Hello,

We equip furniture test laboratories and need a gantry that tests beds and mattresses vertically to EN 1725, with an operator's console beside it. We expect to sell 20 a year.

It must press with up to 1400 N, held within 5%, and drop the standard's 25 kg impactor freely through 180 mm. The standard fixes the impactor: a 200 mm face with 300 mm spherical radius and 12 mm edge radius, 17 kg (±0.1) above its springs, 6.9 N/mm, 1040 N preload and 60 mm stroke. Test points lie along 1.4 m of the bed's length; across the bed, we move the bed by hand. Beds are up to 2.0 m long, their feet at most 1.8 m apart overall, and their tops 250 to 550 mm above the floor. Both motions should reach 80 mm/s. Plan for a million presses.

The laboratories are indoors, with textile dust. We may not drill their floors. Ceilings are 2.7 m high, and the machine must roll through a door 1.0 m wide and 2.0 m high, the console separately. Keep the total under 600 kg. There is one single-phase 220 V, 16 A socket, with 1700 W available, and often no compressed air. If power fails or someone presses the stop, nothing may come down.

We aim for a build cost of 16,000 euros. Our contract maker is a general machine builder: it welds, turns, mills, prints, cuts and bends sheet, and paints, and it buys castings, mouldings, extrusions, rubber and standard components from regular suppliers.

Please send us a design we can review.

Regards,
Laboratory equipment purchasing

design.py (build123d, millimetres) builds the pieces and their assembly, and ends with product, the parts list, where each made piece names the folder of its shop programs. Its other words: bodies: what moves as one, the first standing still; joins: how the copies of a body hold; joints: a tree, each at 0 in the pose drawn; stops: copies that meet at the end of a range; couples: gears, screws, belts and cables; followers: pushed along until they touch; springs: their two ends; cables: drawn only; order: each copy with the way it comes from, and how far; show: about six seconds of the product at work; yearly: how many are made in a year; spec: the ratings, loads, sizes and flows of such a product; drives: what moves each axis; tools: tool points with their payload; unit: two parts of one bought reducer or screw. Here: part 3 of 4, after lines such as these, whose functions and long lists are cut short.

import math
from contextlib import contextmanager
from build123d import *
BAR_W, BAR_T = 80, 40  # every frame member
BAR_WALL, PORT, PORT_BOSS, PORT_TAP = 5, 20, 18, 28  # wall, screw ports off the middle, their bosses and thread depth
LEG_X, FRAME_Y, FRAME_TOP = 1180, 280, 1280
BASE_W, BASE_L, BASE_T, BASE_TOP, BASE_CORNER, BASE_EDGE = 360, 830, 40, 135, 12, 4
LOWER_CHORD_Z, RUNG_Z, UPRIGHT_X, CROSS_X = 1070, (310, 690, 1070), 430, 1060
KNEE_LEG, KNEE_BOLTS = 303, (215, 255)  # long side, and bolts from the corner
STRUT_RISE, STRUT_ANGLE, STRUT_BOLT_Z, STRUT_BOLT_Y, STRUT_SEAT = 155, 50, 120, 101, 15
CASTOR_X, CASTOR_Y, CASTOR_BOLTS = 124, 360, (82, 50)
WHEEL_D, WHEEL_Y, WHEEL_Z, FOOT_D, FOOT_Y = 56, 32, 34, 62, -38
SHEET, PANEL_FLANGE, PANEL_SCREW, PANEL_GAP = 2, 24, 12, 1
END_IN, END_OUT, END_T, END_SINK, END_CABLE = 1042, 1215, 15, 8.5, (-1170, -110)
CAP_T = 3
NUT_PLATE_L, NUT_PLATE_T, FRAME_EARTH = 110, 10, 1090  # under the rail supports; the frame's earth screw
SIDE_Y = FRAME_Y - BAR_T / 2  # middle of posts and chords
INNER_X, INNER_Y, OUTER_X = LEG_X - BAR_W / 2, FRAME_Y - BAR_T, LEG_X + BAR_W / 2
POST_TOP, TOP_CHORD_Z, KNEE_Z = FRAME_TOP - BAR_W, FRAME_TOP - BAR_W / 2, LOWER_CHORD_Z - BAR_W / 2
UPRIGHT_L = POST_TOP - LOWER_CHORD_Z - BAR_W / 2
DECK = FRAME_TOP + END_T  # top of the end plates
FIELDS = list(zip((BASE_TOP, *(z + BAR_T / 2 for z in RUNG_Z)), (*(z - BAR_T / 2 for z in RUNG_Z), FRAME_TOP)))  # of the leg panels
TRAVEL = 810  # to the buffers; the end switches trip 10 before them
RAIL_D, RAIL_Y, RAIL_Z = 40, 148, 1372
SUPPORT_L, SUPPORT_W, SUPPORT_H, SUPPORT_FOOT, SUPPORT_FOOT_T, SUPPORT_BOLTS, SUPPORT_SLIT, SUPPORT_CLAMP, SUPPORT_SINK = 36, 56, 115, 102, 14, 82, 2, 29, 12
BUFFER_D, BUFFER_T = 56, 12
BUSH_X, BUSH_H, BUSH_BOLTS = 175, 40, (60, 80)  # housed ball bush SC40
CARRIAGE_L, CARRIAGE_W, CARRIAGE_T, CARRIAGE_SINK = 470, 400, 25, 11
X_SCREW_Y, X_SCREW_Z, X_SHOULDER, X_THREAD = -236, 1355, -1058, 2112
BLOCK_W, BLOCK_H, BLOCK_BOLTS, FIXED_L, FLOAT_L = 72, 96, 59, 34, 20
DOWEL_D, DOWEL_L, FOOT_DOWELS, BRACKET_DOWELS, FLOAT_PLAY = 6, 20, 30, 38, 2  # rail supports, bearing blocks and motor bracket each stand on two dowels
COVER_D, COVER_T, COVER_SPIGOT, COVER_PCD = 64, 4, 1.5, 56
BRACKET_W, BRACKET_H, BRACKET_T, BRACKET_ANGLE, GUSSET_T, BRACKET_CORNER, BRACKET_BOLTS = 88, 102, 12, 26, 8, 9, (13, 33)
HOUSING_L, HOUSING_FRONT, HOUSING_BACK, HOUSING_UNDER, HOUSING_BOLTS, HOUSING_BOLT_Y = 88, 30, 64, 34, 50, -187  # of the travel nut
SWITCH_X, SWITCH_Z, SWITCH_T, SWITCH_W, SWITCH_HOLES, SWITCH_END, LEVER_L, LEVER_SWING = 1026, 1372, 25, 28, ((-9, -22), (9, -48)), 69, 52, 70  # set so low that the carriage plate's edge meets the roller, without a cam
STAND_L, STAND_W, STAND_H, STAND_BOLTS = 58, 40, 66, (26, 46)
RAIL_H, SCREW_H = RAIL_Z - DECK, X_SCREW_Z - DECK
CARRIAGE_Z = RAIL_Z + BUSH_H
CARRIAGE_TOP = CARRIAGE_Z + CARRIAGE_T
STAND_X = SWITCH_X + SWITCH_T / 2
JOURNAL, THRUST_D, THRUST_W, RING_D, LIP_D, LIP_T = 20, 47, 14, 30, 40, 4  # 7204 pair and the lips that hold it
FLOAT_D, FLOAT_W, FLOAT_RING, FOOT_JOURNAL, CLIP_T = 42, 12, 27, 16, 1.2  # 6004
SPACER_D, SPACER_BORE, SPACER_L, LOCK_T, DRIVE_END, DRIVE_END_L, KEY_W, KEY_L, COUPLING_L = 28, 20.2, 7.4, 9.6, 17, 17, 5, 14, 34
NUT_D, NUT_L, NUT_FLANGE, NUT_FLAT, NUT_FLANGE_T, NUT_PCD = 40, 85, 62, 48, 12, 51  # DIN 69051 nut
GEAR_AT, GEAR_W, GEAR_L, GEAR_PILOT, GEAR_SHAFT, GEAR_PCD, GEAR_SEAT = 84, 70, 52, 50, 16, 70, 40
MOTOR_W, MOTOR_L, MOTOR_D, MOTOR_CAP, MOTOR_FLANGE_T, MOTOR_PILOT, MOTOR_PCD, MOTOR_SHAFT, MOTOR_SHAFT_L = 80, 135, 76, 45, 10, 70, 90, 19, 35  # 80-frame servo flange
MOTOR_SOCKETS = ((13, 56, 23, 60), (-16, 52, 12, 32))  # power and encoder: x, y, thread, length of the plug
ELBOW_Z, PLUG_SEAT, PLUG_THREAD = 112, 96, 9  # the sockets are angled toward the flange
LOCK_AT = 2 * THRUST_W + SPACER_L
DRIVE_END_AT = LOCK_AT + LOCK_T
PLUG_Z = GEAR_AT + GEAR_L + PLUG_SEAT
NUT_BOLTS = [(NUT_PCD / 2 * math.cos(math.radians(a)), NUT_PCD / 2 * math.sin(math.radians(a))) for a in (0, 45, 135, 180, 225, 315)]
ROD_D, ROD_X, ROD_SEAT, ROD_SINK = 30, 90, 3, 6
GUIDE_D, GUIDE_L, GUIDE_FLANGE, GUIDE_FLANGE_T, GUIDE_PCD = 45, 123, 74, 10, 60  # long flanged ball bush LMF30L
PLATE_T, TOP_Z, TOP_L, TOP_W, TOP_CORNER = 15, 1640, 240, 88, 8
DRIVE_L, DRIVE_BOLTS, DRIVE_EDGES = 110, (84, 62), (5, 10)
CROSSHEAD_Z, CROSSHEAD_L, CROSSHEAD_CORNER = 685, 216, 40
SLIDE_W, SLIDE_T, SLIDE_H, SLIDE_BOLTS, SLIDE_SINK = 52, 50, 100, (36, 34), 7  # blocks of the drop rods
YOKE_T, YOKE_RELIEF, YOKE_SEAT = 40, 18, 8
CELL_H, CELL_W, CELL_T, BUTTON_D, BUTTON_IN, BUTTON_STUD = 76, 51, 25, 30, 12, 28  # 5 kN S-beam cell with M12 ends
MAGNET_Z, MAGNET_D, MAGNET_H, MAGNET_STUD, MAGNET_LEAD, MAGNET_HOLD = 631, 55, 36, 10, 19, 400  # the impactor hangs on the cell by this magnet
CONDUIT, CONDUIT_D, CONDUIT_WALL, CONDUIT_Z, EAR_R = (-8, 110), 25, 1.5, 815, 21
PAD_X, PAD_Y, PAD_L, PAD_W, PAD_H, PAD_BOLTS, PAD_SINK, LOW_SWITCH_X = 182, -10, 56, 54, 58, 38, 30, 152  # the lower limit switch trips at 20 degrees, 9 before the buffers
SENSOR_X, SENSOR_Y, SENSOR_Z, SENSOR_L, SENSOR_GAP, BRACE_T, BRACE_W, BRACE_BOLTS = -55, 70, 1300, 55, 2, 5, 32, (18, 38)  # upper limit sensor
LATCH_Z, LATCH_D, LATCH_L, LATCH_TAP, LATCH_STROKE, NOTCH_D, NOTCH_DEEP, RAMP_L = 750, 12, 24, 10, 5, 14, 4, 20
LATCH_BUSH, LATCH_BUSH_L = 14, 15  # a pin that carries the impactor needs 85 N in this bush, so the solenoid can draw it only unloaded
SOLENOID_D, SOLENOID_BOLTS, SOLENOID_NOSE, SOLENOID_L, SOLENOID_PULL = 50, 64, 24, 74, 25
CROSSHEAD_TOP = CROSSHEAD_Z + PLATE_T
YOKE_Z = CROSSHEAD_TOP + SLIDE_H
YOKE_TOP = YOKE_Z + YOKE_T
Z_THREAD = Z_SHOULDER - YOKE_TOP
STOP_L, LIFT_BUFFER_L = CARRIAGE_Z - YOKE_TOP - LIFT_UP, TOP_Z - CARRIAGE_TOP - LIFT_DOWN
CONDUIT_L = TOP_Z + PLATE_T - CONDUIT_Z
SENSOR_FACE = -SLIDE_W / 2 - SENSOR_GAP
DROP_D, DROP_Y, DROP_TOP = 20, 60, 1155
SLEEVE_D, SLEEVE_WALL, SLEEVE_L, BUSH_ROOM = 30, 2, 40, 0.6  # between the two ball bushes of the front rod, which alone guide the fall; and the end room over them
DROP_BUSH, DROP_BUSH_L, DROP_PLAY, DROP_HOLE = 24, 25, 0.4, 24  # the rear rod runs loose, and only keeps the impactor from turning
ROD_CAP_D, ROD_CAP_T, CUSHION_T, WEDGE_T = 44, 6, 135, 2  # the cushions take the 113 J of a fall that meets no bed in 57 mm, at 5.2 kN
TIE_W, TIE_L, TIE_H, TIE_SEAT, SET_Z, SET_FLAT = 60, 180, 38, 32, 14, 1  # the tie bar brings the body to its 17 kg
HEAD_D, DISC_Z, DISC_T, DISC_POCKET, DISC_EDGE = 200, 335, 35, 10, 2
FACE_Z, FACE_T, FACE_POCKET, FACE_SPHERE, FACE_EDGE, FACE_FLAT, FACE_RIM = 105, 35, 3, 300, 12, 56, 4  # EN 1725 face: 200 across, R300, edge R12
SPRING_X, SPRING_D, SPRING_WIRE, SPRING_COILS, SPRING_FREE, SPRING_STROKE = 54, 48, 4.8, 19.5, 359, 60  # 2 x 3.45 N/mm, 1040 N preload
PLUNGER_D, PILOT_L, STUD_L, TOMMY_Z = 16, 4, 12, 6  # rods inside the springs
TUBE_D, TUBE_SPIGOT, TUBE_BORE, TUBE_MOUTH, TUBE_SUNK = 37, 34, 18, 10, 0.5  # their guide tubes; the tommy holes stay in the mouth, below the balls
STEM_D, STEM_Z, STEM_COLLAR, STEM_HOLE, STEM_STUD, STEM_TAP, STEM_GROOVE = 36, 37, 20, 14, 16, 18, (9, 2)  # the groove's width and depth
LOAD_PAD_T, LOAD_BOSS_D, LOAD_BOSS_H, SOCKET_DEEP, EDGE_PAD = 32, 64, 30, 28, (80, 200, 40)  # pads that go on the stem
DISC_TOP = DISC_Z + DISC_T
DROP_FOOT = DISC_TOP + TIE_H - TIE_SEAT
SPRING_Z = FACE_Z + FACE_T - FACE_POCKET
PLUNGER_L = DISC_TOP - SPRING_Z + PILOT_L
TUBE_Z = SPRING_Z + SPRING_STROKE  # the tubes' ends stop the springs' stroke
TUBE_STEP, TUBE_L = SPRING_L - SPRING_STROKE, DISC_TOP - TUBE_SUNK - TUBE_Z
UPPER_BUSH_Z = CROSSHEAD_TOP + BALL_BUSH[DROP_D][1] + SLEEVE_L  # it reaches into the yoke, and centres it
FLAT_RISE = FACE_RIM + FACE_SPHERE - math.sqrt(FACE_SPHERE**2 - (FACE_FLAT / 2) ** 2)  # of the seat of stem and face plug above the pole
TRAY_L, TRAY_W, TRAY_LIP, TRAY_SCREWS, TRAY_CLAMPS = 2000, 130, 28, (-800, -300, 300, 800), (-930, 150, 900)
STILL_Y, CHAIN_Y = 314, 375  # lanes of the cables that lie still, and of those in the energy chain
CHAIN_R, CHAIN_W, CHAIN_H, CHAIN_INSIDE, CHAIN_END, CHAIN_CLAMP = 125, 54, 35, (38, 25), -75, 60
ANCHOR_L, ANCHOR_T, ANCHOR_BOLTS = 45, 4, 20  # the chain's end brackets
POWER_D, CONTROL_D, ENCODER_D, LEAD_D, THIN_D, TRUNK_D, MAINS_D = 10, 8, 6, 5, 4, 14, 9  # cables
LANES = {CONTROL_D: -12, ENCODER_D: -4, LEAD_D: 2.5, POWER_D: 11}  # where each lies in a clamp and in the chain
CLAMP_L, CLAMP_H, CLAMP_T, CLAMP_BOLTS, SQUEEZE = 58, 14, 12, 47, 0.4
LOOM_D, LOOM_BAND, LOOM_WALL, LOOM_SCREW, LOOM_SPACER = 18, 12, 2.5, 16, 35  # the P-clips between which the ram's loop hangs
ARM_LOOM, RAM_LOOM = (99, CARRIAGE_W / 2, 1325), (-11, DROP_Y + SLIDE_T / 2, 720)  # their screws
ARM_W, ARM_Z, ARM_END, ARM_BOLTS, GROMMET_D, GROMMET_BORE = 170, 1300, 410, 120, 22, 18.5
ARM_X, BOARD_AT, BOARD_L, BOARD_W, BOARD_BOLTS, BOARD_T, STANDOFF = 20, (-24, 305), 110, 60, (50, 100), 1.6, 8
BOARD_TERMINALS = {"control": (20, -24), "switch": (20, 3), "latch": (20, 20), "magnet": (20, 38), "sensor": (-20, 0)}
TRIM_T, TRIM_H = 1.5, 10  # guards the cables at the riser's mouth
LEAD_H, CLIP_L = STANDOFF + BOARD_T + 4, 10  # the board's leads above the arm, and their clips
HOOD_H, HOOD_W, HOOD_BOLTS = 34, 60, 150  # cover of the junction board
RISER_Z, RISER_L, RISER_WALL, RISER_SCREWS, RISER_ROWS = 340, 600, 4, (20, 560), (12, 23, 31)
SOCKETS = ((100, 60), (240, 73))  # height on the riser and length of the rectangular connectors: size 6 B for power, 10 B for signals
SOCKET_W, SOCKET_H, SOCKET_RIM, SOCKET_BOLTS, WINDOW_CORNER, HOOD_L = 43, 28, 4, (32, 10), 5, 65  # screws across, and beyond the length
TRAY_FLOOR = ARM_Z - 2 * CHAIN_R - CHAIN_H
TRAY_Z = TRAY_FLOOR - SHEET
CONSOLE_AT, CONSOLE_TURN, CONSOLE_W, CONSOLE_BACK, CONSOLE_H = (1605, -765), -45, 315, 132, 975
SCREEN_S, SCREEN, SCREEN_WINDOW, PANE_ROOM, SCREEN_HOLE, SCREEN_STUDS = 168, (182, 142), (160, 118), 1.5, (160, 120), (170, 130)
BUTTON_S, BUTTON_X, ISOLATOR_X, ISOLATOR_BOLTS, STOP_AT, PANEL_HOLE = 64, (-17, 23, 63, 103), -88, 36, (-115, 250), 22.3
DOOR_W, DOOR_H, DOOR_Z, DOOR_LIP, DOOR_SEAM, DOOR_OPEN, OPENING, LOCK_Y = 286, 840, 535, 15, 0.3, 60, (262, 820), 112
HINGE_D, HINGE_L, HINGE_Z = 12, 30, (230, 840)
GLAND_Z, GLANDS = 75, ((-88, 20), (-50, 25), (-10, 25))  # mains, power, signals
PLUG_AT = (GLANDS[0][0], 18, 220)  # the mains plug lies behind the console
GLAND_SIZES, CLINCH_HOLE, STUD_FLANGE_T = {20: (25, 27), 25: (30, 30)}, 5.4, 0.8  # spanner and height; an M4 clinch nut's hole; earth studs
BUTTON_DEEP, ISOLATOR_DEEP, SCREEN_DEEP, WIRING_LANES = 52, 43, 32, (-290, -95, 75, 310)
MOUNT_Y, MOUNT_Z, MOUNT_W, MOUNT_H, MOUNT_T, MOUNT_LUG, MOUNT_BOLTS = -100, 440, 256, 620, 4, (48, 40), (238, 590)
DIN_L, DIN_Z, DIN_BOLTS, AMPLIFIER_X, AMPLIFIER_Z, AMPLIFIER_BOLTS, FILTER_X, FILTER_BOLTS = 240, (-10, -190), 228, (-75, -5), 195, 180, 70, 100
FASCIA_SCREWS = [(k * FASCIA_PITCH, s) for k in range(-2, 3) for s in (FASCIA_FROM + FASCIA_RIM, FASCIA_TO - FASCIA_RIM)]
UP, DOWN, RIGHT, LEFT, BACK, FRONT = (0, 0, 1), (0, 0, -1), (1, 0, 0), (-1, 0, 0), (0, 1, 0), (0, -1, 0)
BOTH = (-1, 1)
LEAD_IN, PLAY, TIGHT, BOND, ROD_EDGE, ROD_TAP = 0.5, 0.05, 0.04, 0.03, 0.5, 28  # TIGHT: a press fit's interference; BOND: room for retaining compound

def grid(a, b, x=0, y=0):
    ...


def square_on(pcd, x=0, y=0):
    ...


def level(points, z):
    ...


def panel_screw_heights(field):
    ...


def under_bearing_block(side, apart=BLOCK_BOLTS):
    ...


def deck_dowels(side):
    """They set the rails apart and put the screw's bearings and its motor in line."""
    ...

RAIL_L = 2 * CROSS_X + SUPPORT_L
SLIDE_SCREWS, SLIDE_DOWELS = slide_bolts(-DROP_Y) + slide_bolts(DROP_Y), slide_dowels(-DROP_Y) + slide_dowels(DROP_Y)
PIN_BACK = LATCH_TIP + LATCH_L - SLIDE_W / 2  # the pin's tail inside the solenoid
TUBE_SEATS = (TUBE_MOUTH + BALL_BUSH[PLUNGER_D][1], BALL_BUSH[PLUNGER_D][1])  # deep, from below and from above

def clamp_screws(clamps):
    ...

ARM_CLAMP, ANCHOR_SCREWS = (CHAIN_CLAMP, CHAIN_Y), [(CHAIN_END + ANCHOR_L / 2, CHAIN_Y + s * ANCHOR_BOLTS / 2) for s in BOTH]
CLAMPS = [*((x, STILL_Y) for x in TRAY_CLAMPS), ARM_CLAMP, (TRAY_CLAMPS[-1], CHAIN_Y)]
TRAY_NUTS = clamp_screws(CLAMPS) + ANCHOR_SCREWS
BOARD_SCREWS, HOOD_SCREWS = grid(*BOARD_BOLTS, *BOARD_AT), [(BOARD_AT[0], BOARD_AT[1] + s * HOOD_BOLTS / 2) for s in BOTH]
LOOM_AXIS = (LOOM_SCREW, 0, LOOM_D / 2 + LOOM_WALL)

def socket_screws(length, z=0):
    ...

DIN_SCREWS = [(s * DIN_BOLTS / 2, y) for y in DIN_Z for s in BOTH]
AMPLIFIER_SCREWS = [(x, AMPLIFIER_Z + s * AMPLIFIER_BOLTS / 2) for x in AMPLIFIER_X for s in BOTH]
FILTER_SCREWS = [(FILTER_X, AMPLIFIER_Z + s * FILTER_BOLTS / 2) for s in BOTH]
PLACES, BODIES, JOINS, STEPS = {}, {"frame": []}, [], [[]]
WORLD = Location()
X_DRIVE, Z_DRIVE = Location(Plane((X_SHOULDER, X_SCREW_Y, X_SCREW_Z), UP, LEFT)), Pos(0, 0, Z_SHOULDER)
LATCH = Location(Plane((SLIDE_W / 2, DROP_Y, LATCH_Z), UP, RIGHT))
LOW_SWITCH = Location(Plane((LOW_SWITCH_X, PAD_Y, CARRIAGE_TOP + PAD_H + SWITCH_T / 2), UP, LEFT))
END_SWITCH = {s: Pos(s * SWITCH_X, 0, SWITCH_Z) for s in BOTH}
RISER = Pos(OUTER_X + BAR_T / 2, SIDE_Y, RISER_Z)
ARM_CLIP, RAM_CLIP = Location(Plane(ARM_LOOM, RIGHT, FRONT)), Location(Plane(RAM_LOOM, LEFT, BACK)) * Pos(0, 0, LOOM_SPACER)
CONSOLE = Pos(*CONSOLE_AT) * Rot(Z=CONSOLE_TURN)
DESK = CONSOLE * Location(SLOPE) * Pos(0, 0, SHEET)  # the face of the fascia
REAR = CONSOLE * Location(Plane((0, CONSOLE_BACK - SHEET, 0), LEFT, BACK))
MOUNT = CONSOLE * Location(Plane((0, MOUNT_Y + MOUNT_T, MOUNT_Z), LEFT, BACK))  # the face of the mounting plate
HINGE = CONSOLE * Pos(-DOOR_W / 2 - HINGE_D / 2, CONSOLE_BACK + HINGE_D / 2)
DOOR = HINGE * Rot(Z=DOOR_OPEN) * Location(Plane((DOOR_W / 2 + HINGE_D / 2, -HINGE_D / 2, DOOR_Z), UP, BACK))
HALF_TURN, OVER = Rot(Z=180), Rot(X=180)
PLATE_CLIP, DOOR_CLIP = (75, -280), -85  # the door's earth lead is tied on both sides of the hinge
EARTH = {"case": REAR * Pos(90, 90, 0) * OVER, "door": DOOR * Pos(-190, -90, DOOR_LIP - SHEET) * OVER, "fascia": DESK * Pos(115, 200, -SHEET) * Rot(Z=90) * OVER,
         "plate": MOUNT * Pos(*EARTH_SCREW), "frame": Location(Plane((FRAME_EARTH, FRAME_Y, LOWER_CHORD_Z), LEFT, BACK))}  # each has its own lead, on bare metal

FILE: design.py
# piece: rail, place along it, width, height, depth
DIN_UNITS = {"Controller": (0, -50, 100, 90, 80), "Cell amplifier": (0, 18, 23, 100, 110), "Safety relay": (0, 46, 23, 100, 115), "Brake relay": (0, 76, 16, 80, 70),
             "Terminal row": (1, -55, 106, 56, 80), "Breaker": (1, 18, 36, 85, 70), "Contactor": (1, 56, 36, 85, 85), "Power supply": (1, 96, 39, 124, 117)}
BRAKE_RELAYS = (0, DIN_UNITS["Brake relay"][2])  # one for each motor, side by side
SERVO_DRIVE, MAINS_FILTER = (60, AMPLIFIER_BOLTS, 150, 5), (50, FILTER_BOLTS, 45)  # width, screws apart, depth, fins
LOAD_PAD_AT, EDGE_PAD_AT = (-1105, 115), (-1165, -105)  # the pads wait on the left base, inside the leg


def point(on, p):
    return [round(c, 3) for c in (on * Pos(*p)).position]


def heading(on, way):
    return [round(c, 6) for c in (on * Pos(*way)).position - on.position]


def facing(points, way):
    return [Location(Plane(p, z_dir=way)) for p in points]


def at(points):
    return [Pos(*p) for p in points]


def place(piece, places, body="frame", on=WORLD):
    first = len(PLACES.setdefault(piece, []))
    PLACES[piece] += [on * p for p in places]
    copies = [f"{piece}-{first + k + 1}" for k in range(len(places))]
    BODIES.setdefault(body, []).extend(copies)
    return copies


def step(copies, way=None, travel=0, on=WORLD):
    STEPS[-1].append({"put": copies, "from": heading(on, way), "travel": travel} if way else {"put": copies})
    return copies


def round_a_corner(*moves, on=WORLD):
    """The last step's way out goes on by these moves."""
    last = STEPS[-1][-1]
    travel = last.pop("travel")
    last["path"] = [[round(travel * c, 3) for c in last.pop("from")], *(heading(on, move) for move in moves)]


def fit(piece, places, way=None, travel=0, body="frame", on=WORLD):
    return step(place(piece, places, body, on), way, travel, on)


def screws(size, seats, way, body="frame", on=WORLD, sunk=0, kind="Screw"):
    """Screws whose heads look along way."""
    return fit(f"{kind} {size}", facing(seats, way), way, int(size.split("x")[1]) + sunk + 2, body, on)


def join(copies, others, how):
    JOINS.extend([a, b, how] for a, b in zip(copies, others * len(copies)))
    return copies


@contextmanager
def group(name, way, travel, on=WORLD):
    """What is built aside and comes in as one."""
    STEPS.append([])
    yield
    steps = STEPS.pop()
    STEPS[-1].append({"group": name, "steps": steps})
    step([f"@{name}"], way, travel, on)


# The frame's joint faces are masked before coating, so that metal lies on metal. Its M8 screws are set with thread-locking compound
# and tightened to 15 N m: 10 kN, and 145 MPa under a head on the profile's wall, which yields at 170
def build_leg(side):
    x = side * LEG_X
    fit("Base plate", at([(x, 0, BASE_TOP)]), UP if side > 0 else None, 100)
    castors = grid(2 * CASTOR_X, 2 * CASTOR_Y, x)
    frames = place("Castor frame", at(level(castors, BASE_TOP - BASE_T)))
    wheels = place("Castor wheel", facing([(u, v + WHEEL_Y, WHEEL_Z) for u, v in castors], RIGHT))
    feet = place("Castor foot", at([(u, v + FOOT_Y, 0) for u, v in castors]))
    step(frames + wheels + feet, DOWN, 20)
    screws("M6x16", [p for c in castors for p in level(grid(*CASTOR_BOLTS, *c), BASE_TOP - BASE_T - 4)], DOWN)
    front, rear = ("Post", "Riser post") if side > 0 else ("Mirrored post", "Post")
    with group(f"ladder {side:+}", UP, 50):
        fit(front, at([(x, -SIDE_Y, BASE_TOP)]))
        fit("Rung", [Pos(x, 0, z) * Rot(Y=90) for z in RUNG_Z], BACK, 20)
        fit(rear, [Pos(x, SIDE_Y, BASE_TOP) * HALF_TURN], BACK, 20)
        for s in BOTH:
            screws("M8x25", [(x + p * PORT, s * (INNER_Y + BAR_WALL), z) for z in RUNG_Z for p in BOTH], (0, s, 0), sunk=BAR_T)
    screws("M8x65", level(grid(2 * PORT, 2 * SIDE_Y, x), BASE_TOP - BASE_T), DOWN)
    for s in BOTH:
        fit("Foot strut", [Pos(x, s * FRAME_Y, BASE_TOP) * Rot(Z=90 - 90 * s)], (0, s, 0), 20)
        screws("M8x65", [(x + p * PORT, s * (FRAME_Y + STRUT_SEAT), BASE_TOP + STRUT_BOLT_Z) for p in BOTH], (0, s, 0), sunk=BAR_T)
        fit("Nut M8", facing([(x + p * PORT, s * INNER_Y, BASE_TOP + STRUT_BOLT_Z) for p in BOTH], (0, -s, 0)), (0, -s, 0), 15)
    screws("M8x35", level(grid(2 * PORT, 2 * (FRAME_Y + STRUT_BOLT_Y), x), BASE_TOP + STRUT_SEAT), UP, sunk=BAR_T)


def build_bridge():
    for s, chord in zip(BOTH, ("Lower chord", "Tray chord")):
        y = s * SIDE_Y
        with group(f"truss {s:+}", UP, 260):
            fit(chord, at([(0, y, LOWER_CHORD_Z)]))
            fit("Upright", at([(e * UPRIGHT_X, y, POST_TOP - UPRIGHT_L) for e in BOTH]), UP, 20)
            screws("M8x25", [(e * UPRIGHT_X + p * PORT, y, POST_TOP - UPRIGHT_L - BAR_WALL) for e in BOTH for p in BOTH], DOWN, sunk=BAR_W)
            fit("Knee brace", [Pos(e * INNER_X, y, KNEE_Z) * Rot(Z=90 + 90 * e) for e in BOTH], DOWN, 20)
            screws("M8x25", [(e * (INNER_X - k), y, KNEE_Z + BAR_WALL) for e in BOTH for k in KNEE_BOLTS], UP, sunk=BAR_W)
            top = fit("Top chord", [Pos(0, y, TOP_CHORD_Z) * Rot(Z=90 + 90 * s)], UP, 20)
            screws("M8x25", [(e * UPRIGHT_X + p * PORT, y, POST_TOP + BAR_WALL) for e in BOTH for p in BOTH], UP, sunk=BAR_W)
            for e in BOTH:
                join(fit("End cap", [Location(Plane((e * (OUTER_X - CAP_T), y, TOP_CHORD_Z), UP, (e, 0, 0)))], (e, 0, 0), 12), top, "press")
    heights = [LOWER_CHORD_Z - PORT, LOWER_CHORD_Z + PORT, *(KNEE_Z - k for k in KNEE_BOLTS)]
    fit("Cross member", at([(e * CROSS_X, 0, TOP_CHORD_Z) for e in BOTH]), UP, BAR_W + 5)
    for s in BOTH:
        screws("M8x25", [(s * (INNER_X + BAR_WALL), e * SIDE_Y, z) for e in BOTH for z in heights], (s, 0, 0), sunk=BAR_W)
        screws("M8x25", [(e * CROSS_X, s * (INNER_Y + BAR_WALL), TOP_CHORD_Z + p * PORT) for e in BOTH for p in BOTH], (0, s, 0), sunk=BAR_T)
    for s, plate in zip(BOTH, ("Motor end plate", "End plate")):
        deck = fit(plate, at([(s * LEG_X, 0, FRAME_TOP)]), UP, 20)
        join(fit("Dowel", at(level(deck_dowels(s), DECK - DOWEL_L / 2)), UP, 15), deck, "press")
        if s < 0:
            join(fit("Grommet", at([(*END_CABLE, DECK)]), UP, 15), deck, "press")
        screws("M8x110", level(grid(2 * PORT, 2 * SIDE_Y, s * LEG_X), DECK - END_SINK), UP, sunk=END_SINK)
        for field, panel in enumerate(("Foot panel", "Leg panel", "Leg panel", "Top panel")):
            fit(panel, [Location(Plane((s * OUTER_X, 0, sum(FIELDS[field]) / 2), UP, (s, 0, 0)))], (s, 0, 0), 30)
        for e in BOTH:
            seats = [(s * (OUTER_X - PANEL_SCREW), e * (INNER_Y - SHEET), z) for field in range(len(FIELDS)) for z in panel_screw_heights(field)]
            screws("M5x10", seats, (0, -e, 0), kind="Button screw")
            round_a_corner((0, -e * 50, 0), (-s * 100, 0, 0), (0, 0, -48), (-s * 300, 0, 0))


def build_rails():
    for s in BOTH:
        y = s * RAIL_Y
        with group(f"rail {s:+}", UP, 30):
            rail = fit("Rail", facing([(-RAIL_L / 2, y, RAIL_Z)], RIGHT))
            for e in BOTH:
                way = (e, 0, 0)
                fit("Rail bush", at([(e * BUSH_X, y, CARRIAGE_Z)]), way, CROSS_X, "carriage")
                join(fit("Rail buffer", facing([(e * (CROSS_X - SUPPORT_L / 2 - BUFFER_T), y, RAIL_Z)], way), way, 60), rail, "press")
                join(fit("Rail support", at([(e * CROSS_X, y, DECK)]), way, 45), rail, "clamp")
            screws("M6x40", [(e * CROSS_X, y + SUPPORT_W / 2 - SUPPORT_SINK, RAIL_Z + SUPPORT_CLAMP) for e in BOTH], BACK, sunk=SUPPORT_SINK)
    bolts = [(e * CROSS_X, s * RAIL_Y + p * SUPPORT_BOLTS / 2) for e in BOTH for s in BOTH for p in BOTH]
    fit("Nut plate", at(level(grid(2 * CROSS_X, 2 * RAIL_Y), POST_TOP - NUT_PLATE_T)), DOWN, 15)
    screws("M8x120", level(bolts, DECK + SUPPORT_FOOT_T), UP)


def bearing(name, z, way, travel, turns, stands, on):
    inner, outer = place(f"{name} inner ring", at([(0, 0, z)]), turns, on), place(f"{name} outer ring", at([(0, 0, z)]), stands, on)
    step(inner + outer, way, travel, on)
    return inner


def thrust_pair(screw, turns, stands, on):
    for k in range(2):
        join(bearing("Thrust bearing", k * THRUST_W, UP, 65, turns, stands, on), screw, "press")
    fit("Shim", at([(0, 0, 2 * THRUST_W)]), UP, 40, stands, on)


def foot_bearing(screw, thread, turns, stands, on):
    join(bearing("Foot bearing", -thread - FLOAT_W, DOWN, 20, turns, stands, on), screw, "press")
    join(fit("Circlip", at([(0, 0, -thread - FLOAT_W - CLIP_T)]), DOWN, 8, turns, on), screw, "snap")


def screw_end(turns, on):
    fit("Bearing spacer", at([(0, 0, 2 * THRUST_W)]), UP, 40, turns, on)
    fit("Lock nut", at([(0, 0, LOCK_AT)]), UP, 30, turns, on)
    fit("Key", at([(DRIVE_END / 2 - 3, 0, DRIVE_END_AT + DRIVE_END_L / 2)]), RIGHT, 5, turns, on)


def drive_train(screw, turns, rotor, stands, on):
    """The coupling is clamped on the reducer first, and goes in with it through the pilot's bore."""
    gear, motor = at([(0, 0, GEAR_AT)]), at([(0, 0, GEAR_AT + GEAR_L)])
    with group(f"reducer of the {turns}", UP, 90, on):
        output, sun = place("Reducer output", gear, turns, on), place("Reducer input", gear, rotor, on)
        step(place("Reducer case", gear, stands, on) + output + sun)
        coupling = fit("Coupling", at([(0, 0, DRIVE_END_AT + 1)]), DOWN, 20, turns, on)
    screws("M5x50", level(square_on(GEAR_PCD), GEAR_AT + GEAR_SEAT), UP, stands, on, GEAR_L - GEAR_SEAT)
    step(place("Servo case", motor, stands, on) + place("Servo rotor", motor, rotor, on), UP, MOTOR_SHAFT_L + 5, on)
    screws("M5x20", level(square_on(MOTOR_PCD), GEAR_AT + GEAR_L + MOTOR_FLANGE_T), UP, stands, on)
    for piece, (x, y, *_) in zip(("Motor plug", "Encoder plug"), MOTOR_SOCKETS):
        fit(piece, facing([(x, y, PLUG_Z)], DOWN), DOWN, PLUG_THREAD + 3, stands, on)
    join(screw + output, coupling, "clamp")


def build_travel_drive():
    on, nut = X_DRIVE, X_SHOULDER + HOUSING_L / 2
    with group("travel screw", UP, 30):
        screw = place("Travel screw", [WORLD], "travel screw", on)
        step(screw + place("Travel nut", at([(0, 0, nut)]), "carriage", on))
        fit("Nut housing", at([(0, X_SCREW_Y, X_SCREW_Z)]), RIGHT, 1150, "carriage")
        screws("M6x25", level(NUT_BOLTS, nut + NUT_FLANGE_T), UP, "carriage", on)
        fit("Fixed block", [WORLD], UP, 70, on=on)
        thrust_pair(screw, "travel screw", "frame", on)
        fit("Bearing cover", at([(0, 0, FIXED_L - LIP_T)]), UP, 40, on=on)
        screws("M4x12", level(square_on(COVER_PCD), FIXED_L - LIP_T + COVER_T), UP, on=on)
        screw_end("travel screw", on)
        foot_bearing(screw, X_THREAD, "travel screw", "frame", on)
        fit("Floating block", at([(0, 0, -X_THREAD - FLOAT_W / 2)]), DOWN, 25, on=on)
    screws("M8x110", level(under_bearing_block(-1) + under_bearing_block(1), DECK + BLOCK_H), UP)
    fit("Motor bracket", at([(0, 0, GEAR_AT)]), RIGHT, 20, on=on)
    screws("M8x25", [(BRACKET_T - SCREW_H, 0, GEAR_AT + z) for z in BRACKET_BOLTS], RIGHT, on=on)
    drive_train(screw, "travel screw", "travel rotor", "frame", on)


def limit_switch(name, stands, on, way=RIGHT):
    step(place("Limit switch", [WORLD], stands, on) + place("Switch lever", [WORLD], f"{name} lever", on), way, 10, on)
    screws("M4x35", [(way[0] * SWITCH_T / 2, y, z) for y, z in SWITCH_HOLES], way, stands, on)


def build_carriage():
    for s, name in zip(BOTH, ("left", "right")):
        fit("Switch stand", [Pos(s * STAND_X, 0, DECK) * Rot(Z=90 - 90 * s)], UP, 20)
        screws("M8x80", [(s * (STAND_X + x), 0, DECK + STAND_H) for x in STAND_BOLTS], UP)
        limit_switch(name, "frame", END_SWITCH[s], (-s, 0, 0))
    with group("carriage", UP, 130):
        plate = fit("Carriage plate", at([(0, 0, CARRIAGE_Z)]), body="carriage")
        join(fit("Ram stop", at([(0, 0, CARRIAGE_Z - STOP_L)]), DOWN, 10, "carriage"), plate, "glue")
        fit("Ram bush", at([(s * ROD_X, 0, CARRIAGE_TOP - GUIDE_FLANGE_T) for s in BOTH]), UP, GUIDE_L + 5, "carriage")
        screws("M6x16", [p for s in BOTH for p in level(square_on(GUIDE_PCD, s * ROD_X), CARRIAGE_TOP - 6)], UP, "carriage", sunk=6)
        fit("Switch pad", at([(PAD_X, PAD_Y, CARRIAGE_TOP)]), UP, 10, "carriage")
        screws("M6x40", [(PAD_X, PAD_Y + s * PAD_BOLTS / 2, CARRIAGE_TOP + PAD_H - PAD_SINK) for s in BOTH], UP, "carriage", sunk=PAD_SINK)
        limit_switch("low", "carriage", LOW_SWITCH)
        fit("Sensor bracket", [Pos(SENSOR_X, SENSOR_Y, CARRIAGE_Z) * Rot(Z=90)], DOWN, 10, "carriage")
        screws("M5x12", [(SENSOR_X - x, SENSOR_Y, CARRIAGE_Z - BRACE_T) for x in BRACE_BOLTS], DOWN, "carriage")
        fit("Proximity sensor", facing([(SENSOR_FACE, SENSOR_Y, SENSOR_Z)], LEFT), LEFT, 35, "carriage")
        fit("Sensor nut", facing([(SENSOR_X, SENSOR_Y, SENSOR_Z)], RIGHT), RIGHT, 35, "carriage")
        fit("Sensor nut", facing([(SENSOR_X - BRACE_T, SENSOR_Y, SENSOR_Z)], LEFT), LEFT, 35, "carriage")
    seats = [p for c in grid(2 * BUSH_X, 2 * RAIL_Y) for p in grid(*BUSH_BOLTS, *c)] + [(s * HOUSING_BOLTS / 2, HOUSING_BOLT_Y) for s in BOTH]
    screws("M10x35", level(seats, CARRIAGE_TOP - CARRIAGE_SINK), UP, "carriage", sunk=CARRIAGE_SINK)


def build_ram():
    """To reach the load cell's screw, the crosshead is let down the drop rods by taking out its two M10 screws."""
    on, rods, drops = Z_DRIVE, [(s * ROD_X, 0) for s in BOTH], [(0, s * DROP_Y) for s in BOTH]
    screw = place("Lift screw", [WORLD], "lift screw", on)
    step(screw + place("Lift nut", at([(0, 0, CARRIAGE_TOP)]), "carriage"), UP, 640)
    screws("M6x25", level(NUT_BOLTS, CARRIAGE_TOP + NUT_FLANGE_T), UP, "carriage")
    foot_bearing(screw, Z_THREAD, "lift screw", "ram", on)
    columns = fit("Ram rod", at(level(rods, CROSSHEAD_TOP - ROD_SEAT)), UP, 760, "ram")
    join(fit("Lift buffer", at(level(rods, TOP_Z - LIFT_BUFFER_L)), UP, LIFT_BUFFER_L + 10, "ram"), columns, "press")
    with group("crosshead", DOWN, 170):
        plate = fit("Crosshead", at([(0, 0, CROSSHEAD_Z)]), body="ram")
        join(fit("Dowel", at(level(SLIDE_DOWELS, CROSSHEAD_TOP - DOWEL_L / 2)), UP, 15, "ram"), plate, "press")
        fit("Guide block", at([(0, -DROP_Y, CROSSHEAD_TOP)]), UP, 15, "ram")
        for piece, z in (("Drop ball bush", CROSSHEAD_TOP), ("Bush sleeve", UPPER_BUSH_Z - SLEEVE_L), ("Drop ball bush", UPPER_BUSH_Z)):
            fit(piece, at([(0, -DROP_Y, z)]), UP, SLIDE_H + 5, "ram")
        with group("latch block", UP, 15):
            block = fit("Latch block", at([(0, DROP_Y, CROSSHEAD_TOP)]), body="ram")
            join(fit("Drop bush", at([(0, DROP_Y, CROSSHEAD_TOP)]), DOWN, DROP_BUSH_L + 2, "ram"), block, "press")
            join(fit("Latch bush", at([(0, 0, -LATCH_BUSH_L)]), UP, LATCH_BUSH_L + 2, "ram", LATCH), block, "press")
        screws("M6x20", level(SLIDE_SCREWS, CROSSHEAD_Z + SLIDE_SINK), DOWN, "ram", sunk=SLIDE_SINK)
        with group("yoke", UP, 180):
            yoke = fit("Yoke", at([(0, 0, YOKE_Z)]), body="ram")
            join(fit("Grommet", facing([(*CONDUIT, YOKE_Z)], DOWN), DOWN, 15, "ram"), yoke, "press")
            fit("Load cell", at([(0, 0, YOKE_Z)]), DOWN, 10, "ram")
            screws("M12x20", [(0, 0, YOKE_Z + YOKE_SEAT)], UP, "ram", sunk=YOKE_T)
            with group("load button", DOWN, 20):
                fit("Load button", at([(0, 0, YOKE_Z - CELL_H + BUTTON_IN)]), body="ram")
                fit("Jam nut", facing([(0, 0, YOKE_Z - CELL_H)], DOWN), UP, 22, "ram")
        fit("Holding magnet", at([(0, 0, MAGNET_Z)]), DOWN, MAGNET_STUD + 3, "ram")
        screws("M6x45", level(SLIDE_SCREWS, YOKE_TOP - SLIDE_SINK), UP, "ram", sunk=SLIDE_SINK)
        join(fit("Drop cushion", at(level(drops, YOKE_TOP)), UP, 10, "ram"), yoke, "glue")
    screws("M10x30", level(rods, CROSSHEAD_Z + ROD_SINK), DOWN, "ram", sunk=ROD_SINK)
    fit("Top plate", at([(0, 0, TOP_Z)]), UP, 70, "ram")
    screws("M10x30", level(rods, TOP_Z + PLATE_T - ROD_SINK), UP, "ram", sunk=ROD_SINK)
    conduit = fit("Conduit", at([(*CONDUIT, CONDUIT_Z)]), UP, CONDUIT_L + 5, "ram")
    join(fit("Grommet", at([(*CONDUIT, CONDUIT_Z + CONDUIT_L)]), UP, 15, "ram"), conduit, "press")
    screws("M6x8", [(CONDUIT[0], CONDUIT[1] + CONDUIT_D / 2 + 8, TOP_Z + PLATE_T / 2)], BACK, "ram", kind="Set screw")
    thrust_pair(screw, "lift screw", "ram", on)
    fit("Drive housing", at([(0, 0, TOP_Z + PLATE_T)]), UP, 60, "ram")
    screws("M8x30", level(grid(*DRIVE_BOLTS), TOP_Z), DOWN, "ram")
    screw_end("lift screw", on)
    drive_train(screw, "lift screw", "lift rotor", "ram", on)


def locked_screws(size, seats, way, body):
    fit("Wedge washer", facing(seats, way), way, 5, body)
    screws(size, [(x, y, z + WEDGE_T * way[2]) for x, y, z in seats], way, body)

def build_impactor():
    # The other screws of carriage, ram and impactor, and the studs of spring rods, load button and plunger, are set with thread-locking compound
    # The guide tubes' compound cures with the striking plate's rods run into their bushes, which lines them up
    # The springs are drawn down with two M10 studs in the spring rods, and the ram is raised to take the impactor from below
    drops, springs = [(0, s * DROP_Y) for s in BOTH], [(s * SPRING_X, 0) for s in BOTH]
    with group("impactor", DOWN, DROP_TOP - CROSSHEAD_Z + 10):
        disc = fit("Impactor disc", at([(0, 0, DISC_Z)]), body="head")
        for x, y in springs:
            with group(f"guide tube {x:+}", DOWN, DISC_T + 2):
                tube = fit("Guide tube", at([(x, y, TUBE_Z)]), body="head")
                for z, way in ((TUBE_MOUTH, DOWN), (TUBE_L - TUBE_SEATS[1], UP)):
                    join(fit("Spring rod bush", at([(x, y, TUBE_Z + z)]), way, TUBE_SEATS[0] + 2, "head"), tube, "glue")
            join(tube, disc, "glue")
        fit("Tie bar", at([(0, 0, DISC_TOP)]), UP, 10, "head")
        for piece, (x, y) in zip(("Drop rod", "Latch rod"), drops):
            fit(piece, at([(x, y, DROP_FOOT)]), UP, TIE_SEAT + 5, "head")
        screws("M6x20", [(DROP_D / 2 - SET_FLAT + 20, y, DROP_FOOT + SET_Z) for _, y in drops], RIGHT, "head", kind="Set screw")
        locked_screws("M10x60", level(drops, DISC_Z), DOWN, "head")
        with group("striking face", DOWN, PLUNGER_L + 5):
            fit("Striking plate", at([(0, 0, FACE_Z)]), body="face")
            fit("Spring rod", at(level(springs, SPRING_Z - PILOT_L)), UP, STUD_L + PILOT_L + 6, "face")
            fit("Impactor spring", at(level(springs, SPRING_Z)), UP, PLUNGER_L + 5, "head")
            fit("Tool stem", at([(0, 0, FACE_Z + FLAT_RISE)]), DOWN, STEM_STUD + FLAT_RISE + 3, "face")
        fit("Rod cap", at(level(springs, DISC_TOP)), UP, 10, "face")
        locked_screws("M10x25", level(springs, DISC_TOP + ROD_CAP_T), UP, "face")
    fit("Rod cap", at(level(drops, DROP_TOP)), UP, 10, "head")
    round_a_corner((-CARRIAGE_L, 0, 0))
    locked_screws("M10x25", level(drops, DROP_TOP + ROD_CAP_T), UP, "head")
    with group("latch", UP, 25, LATCH):
        step(place("Solenoid", [WORLD], "ram", LATCH) + place("Solenoid plunger", [WORLD], "latch", LATCH))
        fit("Latch spring", at([(0, 0, PIN_BACK)]), DOWN, 30, "ram", LATCH)
        fit("Latch pin", at([(0, 0, PIN_BACK - LATCH_L)]), DOWN, 12, "latch", LATCH)
    screws("M4x12", [(s * SOLENOID_BOLTS / 2, 0, 4) for s in BOTH], UP, "ram", LATCH)


def panel_unit(piece, m, seats, on, body="frame", sheet=SHEET):
    """A round unit goes in from the front; its nut draws it against the sheet."""
    fit(piece, at(seats), UP, 50, body, on)
    fit(f"Panel nut M{m}", facing([(x, y, z - sheet) for x, y, z in seats], DOWN), DOWN, 45, body, on)


def earth_screw(name):
    fit("Earth terminal", [WORLD], UP, 10, on=EARTH[name])
    fit("Toothed washer", at([(0, 0, 1)]), UP, 10, on=EARTH[name])
    screws("M4x6", [(0, 0, 1.5)], UP, on=EARTH[name], kind="Button screw")


def weld_stud(name, sheet, body="frame"):
    join(fit("Weld stud", [WORLD], UP, 10, body, EARTH[name]), sheet, "weld")


def earth_nut(name, body="frame", way_out=()):
    for piece, z in (("Earth terminal", 0), ("Toothed washer", 1), ("Nut M4", 1.5)):
        fit(piece, at([(0, 0, STUD_FLANGE_T + z)]), UP, 30, body, EARTH[name])
        if way_out:
            round_a_corner(*way_out, on=REAR)


def hold_cables(clamps, on, body, turn=WORLD):
    """Saddle clamps and a chain bracket, on a floor that lies on z = 0."""
    fit("Cable clamp", [Pos(*p) * turn for p in clamps], UP, 10, body, on)
    screws("M4x20", level(clamp_screws(clamps), CLAMP_H), UP, body, on)
    fit("Chain bracket", at([(CHAIN_END, CHAIN_Y, 0)]), UP, 10, body, on)
    screws("M4x8", level(ANCHOR_SCREWS, ANCHOR_T), UP, body, on, kind="Button screw")


def build_cable_ways():
    with group("tray", BACK, 10):
        tray = fit("Cable tray", at([(0, FRAME_Y, TRAY_Z)]))
        join(fit("Clinch nut", facing(level(TRAY_NUTS, TRAY_Z), DOWN), DOWN, 5), tray, "press")
    earth_screw("frame")
    screws("M5x10", [(x, FRAME_Y + SHEET, LOWER_CHORD_Z) for x in TRAY_SCREWS], BACK, kind="Button screw")
    hold_cables(CLAMPS, Pos(0, 0, TRAY_FLOOR), "frame")
    with group("riser", RIGHT, 10):
        riser = fit("Cable riser", [RISER])
        join(fit("Riser trim", at([(0, 0, RISER_L)]), UP, TRIM_H, on=RISER), riser, "press")
    screws("M5x10", [(RISER_WALL - BAR_T / 2, 0, z) for z in RISER_SCREWS], RIGHT, on=RISER, sunk=BAR_T, kind="Button screw")
    for name, (z, length) in zip(("Power", "Leg"), SOCKETS):
        seat = Location(Plane((BAR_T / 2, 0, z), BACK, RIGHT))
        housing = fit(f"{name} socket", [seat], RIGHT, 10, on=RISER)
        screws("M4x8", [(BAR_T / 2 + 4, *p) for p in socket_screws(length, z)], RIGHT, on=RISER)
        join(fit(f"{name} plug", [seat * Pos(0, 0, SOCKET_H)], RIGHT, 15, on=RISER), housing, "press")  # locking levers hold them
    floor = ARM_Z + BRACE_T
    with group("cable arm", BACK, 30):
        arm = fit("Cable arm", at([(ARM_X, CARRIAGE_W / 2, ARM_Z)]), body="carriage")
        hold_cables([ARM_CLAMP], Pos(0, 2 * CHAIN_Y, ARM_Z) * OVER, "carriage", HALF_TURN)
        fit("Loom clip", [WORLD], UP, 10, "carriage", ARM_CLIP)
        screws("M5x8", [(0, 0, 2)], UP, "carriage", ARM_CLIP)
        ties = [(BOARD_AT[0] + math.copysign((HOOD_W + CLIP_L) / 2 + 1, x), BOARD_AT[1] + y, floor) for x, y in BOARD_TERMINALS.values()]
        join(fit("Lead clip", at(ties), UP, 10, "carriage"), arm, "glue")
        fit("Board spacer", at(level(BOARD_SCREWS, floor)), UP, 10, "carriage")
        fit("Junction board", at([(*BOARD_AT, floor + STANDOFF)]), UP, 10, "carriage")
        screws("M3x14", level(BOARD_SCREWS, floor + STANDOFF + BOARD_T), UP, "carriage")
        fit("Board hood", at([(*BOARD_AT, floor)]), UP, HOOD_H, "carriage")
        screws("M4x6", level(HOOD_SCREWS, floor + 1), UP, "carriage", kind="Button screw")
    screws("M6x16", [(ARM_X + s * ARM_BOLTS / 2, CARRIAGE_W / 2 + BRACE_T, CARRIAGE_TOP - CARRIAGE_T / 2) for s in BOTH], BACK, "carriage")
    fit("Clip spacer", at([(0, 0, -LOOM_SPACER)]), UP, 10, "ram", RAM_CLIP)
    fit("Loom clip", [WORLD], UP, 10, "ram", RAM_CLIP)
    screws("M5x45", [(0, 0, 2)], UP, "ram", RAM_CLIP)


def build_console():
    on = CONSOLE
    with group("console", UP, 20):
        front = fit("Console front", [WORLD], on=on)
        with group("console head", UP, 10):
            head = fit("Console head", [WORLD], on=on)
            join(fit("Clinch nut", facing(level(FASCIA_SCREWS, -2 * SHEET), DOWN), DOWN, 5, on=DESK), head, "press")
        walls = front + head
        for s in BOTH:
            wall = [Location(Plane((s * (CONSOLE_W - SHEET) / 2 - SHEET / 2, 0, 0), BACK, RIGHT))]
            side, cheek = fit("Console side", wall, (s, 0, 0), 10, on=on), fit("Console cheek", wall, (s, 0, 0), 10, on=on)
            join(front + cheek, side, "weld")
            join(head, cheek, "weld")
            walls += side + cheek
            lugs = [Pos(-s * MOUNT_BOLTS[0] / 2, e * MOUNT_BOLTS[1] / 2, -MOUNT_T - BRACE_T) * Rot(Z=90 + 90 * s) for e in BOTH]
            join(fit("Mounting lug", lugs, UP, 2 * CONSOLE_BACK, on=MOUNT), side + cheek, "weld")
        with group("console back", UP, 15, REAR):
            back = fit("Console back", [WORLD], on=REAR)
            weld_stud("case", back)
        join(front, head, "weld")
        join(walls, back, "weld")
        join(fit("Hinge pin half", at([(0, 0, z) for z in HINGE_Z]), BACK, 10, on=HINGE), back, "weld")
        through_the_door = (0, DOOR_Z - GLAND_Z, 0), (0, 0, 100)
        for x, m in GLANDS:
            panel_unit(f"Gland M{m}", m, [(x, GLAND_Z, SHEET)], REAR)
            round_a_corner(*through_the_door, on=REAR)
        earth_nut("case", way_out=through_the_door)
        with group("switchgear", UP, 260, MOUNT):
            plate = fit("Mounting plate", at([(0, 0, -MOUNT_T)]), on=MOUNT)
            join(fit("Lead clip", at([PLATE_CLIP]), UP, 10, on=MOUNT), plate, "glue")
            rails = fit("Top-hat rail", at([(0, y, 0) for y in DIN_Z]), UP, 10, on=MOUNT)
            screws("M4x6", level(DIN_SCREWS, 1), UP, on=MOUNT, kind="Button screw")
            for name, (row, x, *_) in DIN_UNITS.items():
                for u in BRAKE_RELAYS if name == "Brake relay" else [0]:
                    join(fit(name, at([(x + u, DIN_Z[row], 0)]), UP, 10, on=MOUNT), [rails[row]], "snap")
            fit("Servo drive", at([(x, AMPLIFIER_Z, 0) for x in AMPLIFIER_X]), UP, 10, on=MOUNT)
            fit("Mains filter", at([(FILTER_X, AMPLIFIER_Z, 0)]), UP, 10, on=MOUNT)
            screws("M4x8", level(AMPLIFIER_SCREWS + FILTER_SCREWS, 3), UP, on=MOUNT)
            earth_screw("plate")
        screws("M5x10", level(grid(*MOUNT_BOLTS), 0), UP, on=MOUNT, kind="Button screw")
        with group("fascia", UP, BUTTON_DEEP + 10, DESK):
            weld_stud("fascia", fit("Fascia", at([(0, 0, -SHEET)]), on=DESK))
            earth_nut("fascia")
            pane = at([(0, SCREEN_S, 5)])
            step(place("Touch screen", at([(0, SCREEN_S, 0)]), on=DESK) + place("Screen gasket", pane, on=DESK) + place("Screen glass", pane, on=DESK), UP, 40, DESK)
            fit("Nut M3", facing(level(grid(*SCREEN_STUDS, 0, SCREEN_S), -SHEET), DOWN), DOWN, 10, on=DESK)
            for name, seats in (("Button", [(x, BUTTON_S, 0) for x in BUTTON_X]), ("Stop button", [(*STOP_AT, 0)])):
                step(place(name, at(seats), on=DESK) + place(f"{name} cap", at(seats), on=DESK), UP, BUTTON_DEEP + 5, DESK)
                fit("Panel nut M22", facing([(x, y, -SHEET) for x, y, _ in seats], DOWN), DOWN, BUTTON_DEEP, on=DESK)
            isolator = fit("Isolator", at([(ISOLATOR_X, BUTTON_S, -SHEET)]), DOWN, 12, on=DESK)
            screws("M4x8", level(grid(ISOLATOR_BOLTS, ISOLATOR_BOLTS, ISOLATOR_X, BUTTON_S), 0), UP, on=DESK, kind="Button screw")
            join(fit("Isolator knob", at([(ISOLATOR_X, BUTTON_S, 0.5)]), UP, 10, on=DESK), isolator, "press")  # a spring clip in the knob grips the flat
        screws("M4x6", level(FASCIA_SCREWS, 0), UP, on=DESK, kind="Button screw")
        with group("door", UP, 25):
            door = fit("Console door", [WORLD], body="door", on=DOOR)
            join(fit("Hinge cap half", at([(0, 0, z) for z in HINGE_Z]), LEFT, 10, "door", HINGE * Rot(Z=DOOR_OPEN)), door, "weld")
            weld_stud("door", door, "door")
            earth_nut("door", "door")
            join(fit("Lead clip", at([(DOOR_CLIP, 0, 0)]), UP, 10, "door", EARTH["door"]), door, "glue")
            panel_unit("Door lock", 19, [(0, LOCK_Y, DOOR_LIP)], DOOR, "door")
            fit("Lock cam", at([(0, LOCK_Y, DOOR_LIP - 19)]), DOWN, 10, "door", DOOR)
    fit("Mains plug", at([PLUG_AT]), BACK, 10, on=REAR)


def lay_down_pads():
    """Each goes on the stem with a set screw that clamps in the stem's groove. The face plug waits in the edge pad's socket."""
    height = LOAD_PAD_T + LOAD_BOSS_H
    for name, rest, mouth in (("Loading pad", Pos(*LOAD_PAD_AT, BASE_TOP + height) * Rot(X=180), height), ("Edge pad", Pos(*EDGE_PAD_AT, BASE_TOP), EDGE_PAD[2])):
        with group(name.lower(), RIGHT, 300):
            join(fit(name, [rest]), ["Base plate-1"], "rests")
            screws("M8x16", [(STEM_D / 2 + 17, 0, mouth - SOCKET_DEEP + STEM_HOLE)], RIGHT, on=rest, sunk=10, kind="Set screw")
            if name == "Edge pad":
                join(fit("Face plug", [Pos(0, 0, mouth) * OVER], UP, STEM_STUD + 2, on=rest), ["Edge pad-1"], "rests")


# The bases lie on blocks while their castors go on, and welded or clinched fittings are set before their sheet is coated
build_leg(-1)
build_leg(1)
build_bridge()
build_rails()
build_travel_drive()
build_carriage()
build_ram()
build_impactor()
build_cable_ways()
build_console()
lay_down_pads()


# ================================================================ cables
# 220 V, 16 A: mains plug, terminals, isolator, breaker, filter, contactor, and from it both servo drives (5.1 A, 15 A peak each).
# 24 V, 10 A: power supply behind the filter, by 2 x 1.5 mm2 to the fuses in the terminal row. A T4 A fuse feeds controller, touch screen, buttons, cell amplifier, relays, brakes (0.5 A each) and sensors.
# Safe 24 V: through the safety relay's third contact and a T2 A fuse; it feeds the latch solenoid and the magnet's release coil (0.5 A each) and nothing else.
# Earth: from the terminals, a lead each to case, door, fascia, mounting plate and, through the power trunk, the frame; each motor has its own core.
# Each motor: its own drive, by a power cable (4 x 1 mm2 and the brake's pair) through the power trunk and the 16 A socket to an M23 plug, and an encoder cable through the signal trunk to an M12 plug.
# Each brake: its own brake relay, whose coil is on its drive's brake output and whose contact is fed by the safety relay; it opens only while that motor holds torque.
# Load cell: a screened lead to the cell amplifier. End switches: controller inputs, through the signal trunk.
# Magnet, latch solenoid and its pin-out switch, lower switch and upper sensor: the junction board on the carriage, and its control cable (8 x 0.5 mm2) to the controller.
# The stop button opens both channels of the safety relay, which drops the contactor, both brakes and the safe 24 V: no output can then draw the latch pin or release the magnet.
# The magnet holds without current; if it fails, the impactor sinks 1 mm onto the pin.
CABLES = []
BEND, LOOP_Z, ARCH_Z, OVER_CHORD, STRAND = 3.3, 555, ARM_Z + 78, LOWER_CHORD_Z + 90, 5  # a fixed bend's radius, in diameters; the hanging loop's bottom; the arch over the arm
CHAIN_LOW, CHAIN_HIGH, CHAIN_X = TRAY_FLOOR + CHAIN_H / 2, ARM_Z - CHAIN_H / 2, CHAIN_END - TRAVEL / 2 - ANCHOR_L - CHAIN_R
ARCH_X = ARM_X + ARM_W / 2 + 40
LOOM_ENDS = [Vector(point(clip, LOOM_AXIS)[:2]) for clip in (ARM_CLIP, RAM_CLIP)]
LOOM = {"power": (0, -4), "encoder": (-5.5, 2), "cell": (6.5, 0), "latch": (4.3, 4.8), "magnet": (-0.5, 7)}  # in the loom: toward the loop's inside, and to its back


def cable(d, *runs, finish="grey rubber"):
    """Straight runs between corners, with round bends; a corner's fourth number is its radius. Each run names the body of its corners."""
    bodies, corners, radii = zip(*[(body, Vector(*c[:3]), (*c, BEND * d)[3]) for body, points in runs for c in points])
    ways = [(b - a).normalized() for a, b in zip(corners, corners[1:])]
    through = [(bodies[0], corners[0], ways[0])]
    for body, corner, radius, a, b in zip(bodies[1:], corners[1:], radii[1:], ways, ways[1:]):
        reach = radius * math.tan(math.radians(a.get_angle(b)) / 2)
        for p, way in ((corner - a * reach, a), (corner + b * reach, b)):
            if (p - through[-1][1]).length > PLAY:
                through.append((body, p, way))
    through.append((bodies[-1], corners[-1], ways[-1]))
    CABLES.append({"d": d, "finish": finish, "through": [[body, point(WORLD, p), point(WORLD, w)] for body, p, w in through]})


def up_the_leg(socket, row, column):
    """From a socket's back to the riser's mouth."""
    x, y, z = OUTER_X + RISER_ROWS[row], SIDE_Y + 10 * column, RISER_Z + SOCKETS[socket][0] + 12 * (row - 1)
    return [(OUTER_X + BAR_T + 12, y, z), (x, y, z), (x, y, RISER_Z + RISER_L + 20)]


def into_the_tray(d, leg, lane):
    return [*leg, (leg[-1][0], lane, TRAY_FLOOR + d / 2)]


def chain_bend(y):
    """The upright loop of the energy chain, from its bracket in the tray to that under the arm."""
    return ("frame", [(CHAIN_END, y, CHAIN_LOW)]), ("carriage", [(CHAIN_X, y, CHAIN_LOW, CHAIN_R), (CHAIN_X, y, CHAIN_HIGH, CHAIN_R), (CHAIN_END, y, CHAIN_HIGH)])


def to_the_carriage(d, leg):
    """Along the tray, through the chain between its two clamps, and out past the arm's edge."""
    y, clamp, bracket = CHAIN_Y + LANES[d], CHAIN_CLAMP - 2 * CLAMP_T, CHAIN_END + ANCHOR_L
    return (("frame", [*into_the_tray(d, leg, y), (clamp, y, TRAY_FLOOR + d / 2), (bracket, y, CHAIN_LOW)]), *chain_bend(y),
            ("carriage", [(bracket, y, CHAIN_HIGH), (clamp, y, ARM_Z - d / 2), (ARCH_X, y, ARM_Z - d / 2)]))


def hanging_loop(name, start, top):
    """From above start over to the arm's clip, down in a half circle and up through the ram's clip to the height top."""
    inward, back = LOOM[name]
    along = (LOOM_ENDS[1] - LOOM_ENDS[0]).normalized()
    a, b = (tuple(end + along * s * inward + Vector(along.Y, -along.X) * back)[:2] for end, s in zip(LOOM_ENDS, (1, -1)))
    arch, bottom, radius = ARCH_Z - 2 * back, LOOP_Z + inward, math.dist(a, b) / 2
    return ("carriage", [(*start, arch), (*a, arch), (*a, bottom, radius)]), ("ram", [(*b, bottom, radius), (*b, top)])


def lay_gantry_cables():
    cable(CHAIN_H, *chain_bend(CHAIN_Y), finish="light grey plastic")
    for k, (name, d) in enumerate((("power", POWER_D), ("encoder", ENCODER_D))):
        *socket, _, length = MOTOR_SOCKETS[k]
        aside, y = (3.5, -5)[k], STILL_Y + LANES[d]  # side by side in grommets and conduit
        plug, turn, hole = point(X_DRIVE, (*socket, PLUG_Z - length)), -CROSS_X - BAR_T + aside, (END_CABLE[0] + aside, END_CABLE[1])
        cable(d, ("frame", [*into_the_tray(d, up_the_leg(k, k, -1), y), (turn, y, TRAY_FLOOR + d / 2), (turn, y, OVER_CHORD), (*hole, OVER_CHORD), (*hole, plug[2]), (hole[0], *plug[1:]), plug]))
        plug, rise = point(Z_DRIVE, (*socket, PLUG_Z - length)), (CONDUIT[0] + aside, CONDUIT[1])
        cable(d, *to_the_carriage(d, up_the_leg(k, k, 1)), *hanging_loop(name, (ARCH_X, CHAIN_Y + LANES[d]), RAM_LOOM[2] + 20),
              ("ram", [(*rise, YOKE_Z - 15), (*rise, TOP_Z + 3 * PLATE_T), (*plug[:2], plug[2] - 20), plug]))
    for s, lane in zip(BOTH, (LEAD_D, CONTROL_D)):
        x, y = s * SWITCH_X, STILL_Y + LANES[lane]
        cable(LEAD_D, ("frame", [*into_the_tray(LEAD_D, up_the_leg(1, 2, -s), y), (x, y, TRAY_FLOOR + LEAD_D / 2), (x, y, OVER_CHORD), (x, 0, OVER_CHORD), (x, 0, SWITCH_Z - SWITCH_END)]))
    cell, behind, over = (CELL_W / 2 + 14, 0, YOKE_Z - CELL_H / 2), CONDUIT[1] + EAR_R + STRAND, YOKE_Z - STRAND
    x = cell[0] + 18
    cable(LEAD_D, *to_the_carriage(LEAD_D, up_the_leg(1, 2, 0)), *hanging_loop("cell", (ARCH_X, CHAIN_Y + LANES[LEAD_D]), over),
          ("ram", [(x, behind - STRAND, over), (x, 0, over), (x, 0, cell[2]), cell]))
    z = ARM_Z + BRACE_T + LEAD_H
    board = {name: (BOARD_AT[0] + x + math.copysign(4, x), BOARD_AT[1] + y, z) for name, (x, y) in BOARD_TERMINALS.items()}
    cable(CONTROL_D, *to_the_carriage(CONTROL_D, up_the_leg(1, 1, 0)), ("carriage", [(ARCH_X, board["control"][1], z), board["control"]]))
    coil, pot, under = point(LATCH, (0, 0, SOLENOID_L)), (MAGNET_LEAD, 0, MAGNET_Z + MAGNET_H), CROSSHEAD_TOP + 10
    ends = {"latch": [(coil[0] + 18, behind + STRAND, over - STRAND), (coil[0] + 18, *coil[1:]), coil],
            "magnet": [(x - 10, behind + 2 * STRAND, over - 2 * STRAND), (x - 10, 18, over - 2 * STRAND), (x - 10, 18, under), (*pot[:2], under), pot]}
    for name, d, out in (("latch", LEAD_D, 70), ("magnet", THIN_D, 85)):
        cable(d, ("carriage", [board[name], (out, board[name][1], z)]), *hanging_loop(name, (ARM_LOOM[0] + LOOM_SCREW, FRAME_Y), ends[name][0][2]), ("ram", ends[name]))
    x = ARM_X - ARM_W / 2 - 45
    cable(THIN_D, ("carriage", [board["sensor"], (x, board["sensor"][1], z), (x, SENSOR_Y, SENSOR_Z), (SENSOR_FACE - SENSOR_L, SENSOR_Y, SENSOR_Z)]))
    gland, x = point(LOW_SWITCH, (0, 0, -SWITCH_END)), CARRIAGE_L / 2 + 8
    cable(LEAD_D, ("carriage", [board["switch"], (2 * ARM_X, board["switch"][1], z), (2 * ARM_X, INNER_Y, CARRIAGE_TOP + 12), (x, RAIL_Y - 30, CARRIAGE_TOP + 12), (x, *gland[1:]), gland]))


def terminal(name, face, u, w):
    """A point on a device's upper (1) or lower (-1) face, and the height of the wiring lane that it looks into."""
    if name in DIN_UNITS:
        row, x, _, height, _ = DIN_UNITS[name]
        y = DIN_Z[row]
    else:
        x, y, height = (FILTER_X, AMPLIFIER_Z, FILTER_BOLTS - 16) if name == "Mains filter" else (AMPLIFIER_X[name == "Lift drive"], AMPLIFIER_Z, AMPLIFIER_BOLTS - 16)
    end = y + face * height / 2
    return (x + u, end, w), min((lane for lane in WIRING_LANES if (lane - end) * face > 0), key=lambda lane: abs(lane - end))


def wire(d, w, a, b, side=0, finish="black rubber"):
    (start, lane), (end, other) = terminal(*a, w), terminal(*b, w)
    round_the_side = [(side, lane, w), (side, other, w)] if lane != other else []
    cable(d, ("frame", [point(MOUNT, p) for p in (start, (start[0], lane, w), *round_the_side, (end[0], other, w), end)]), finish=finish)


def wire_to_fascia(d, w, a, back, side):
    start, lane = terminal(*a, w)
    _, v, deep = point(MOUNT.inverse() * DESK, (*back[:2], back[2] - 4 * d))
    panel = [point(MOUNT, p) for p in (start, (start[0], lane, w), (side, lane, w), (side, v, deep))]
    cable(d, ("frame", [*panel, point(DESK, (*back[:2], back[2] - 4 * d)), point(DESK, back)]), finish="black rubber")
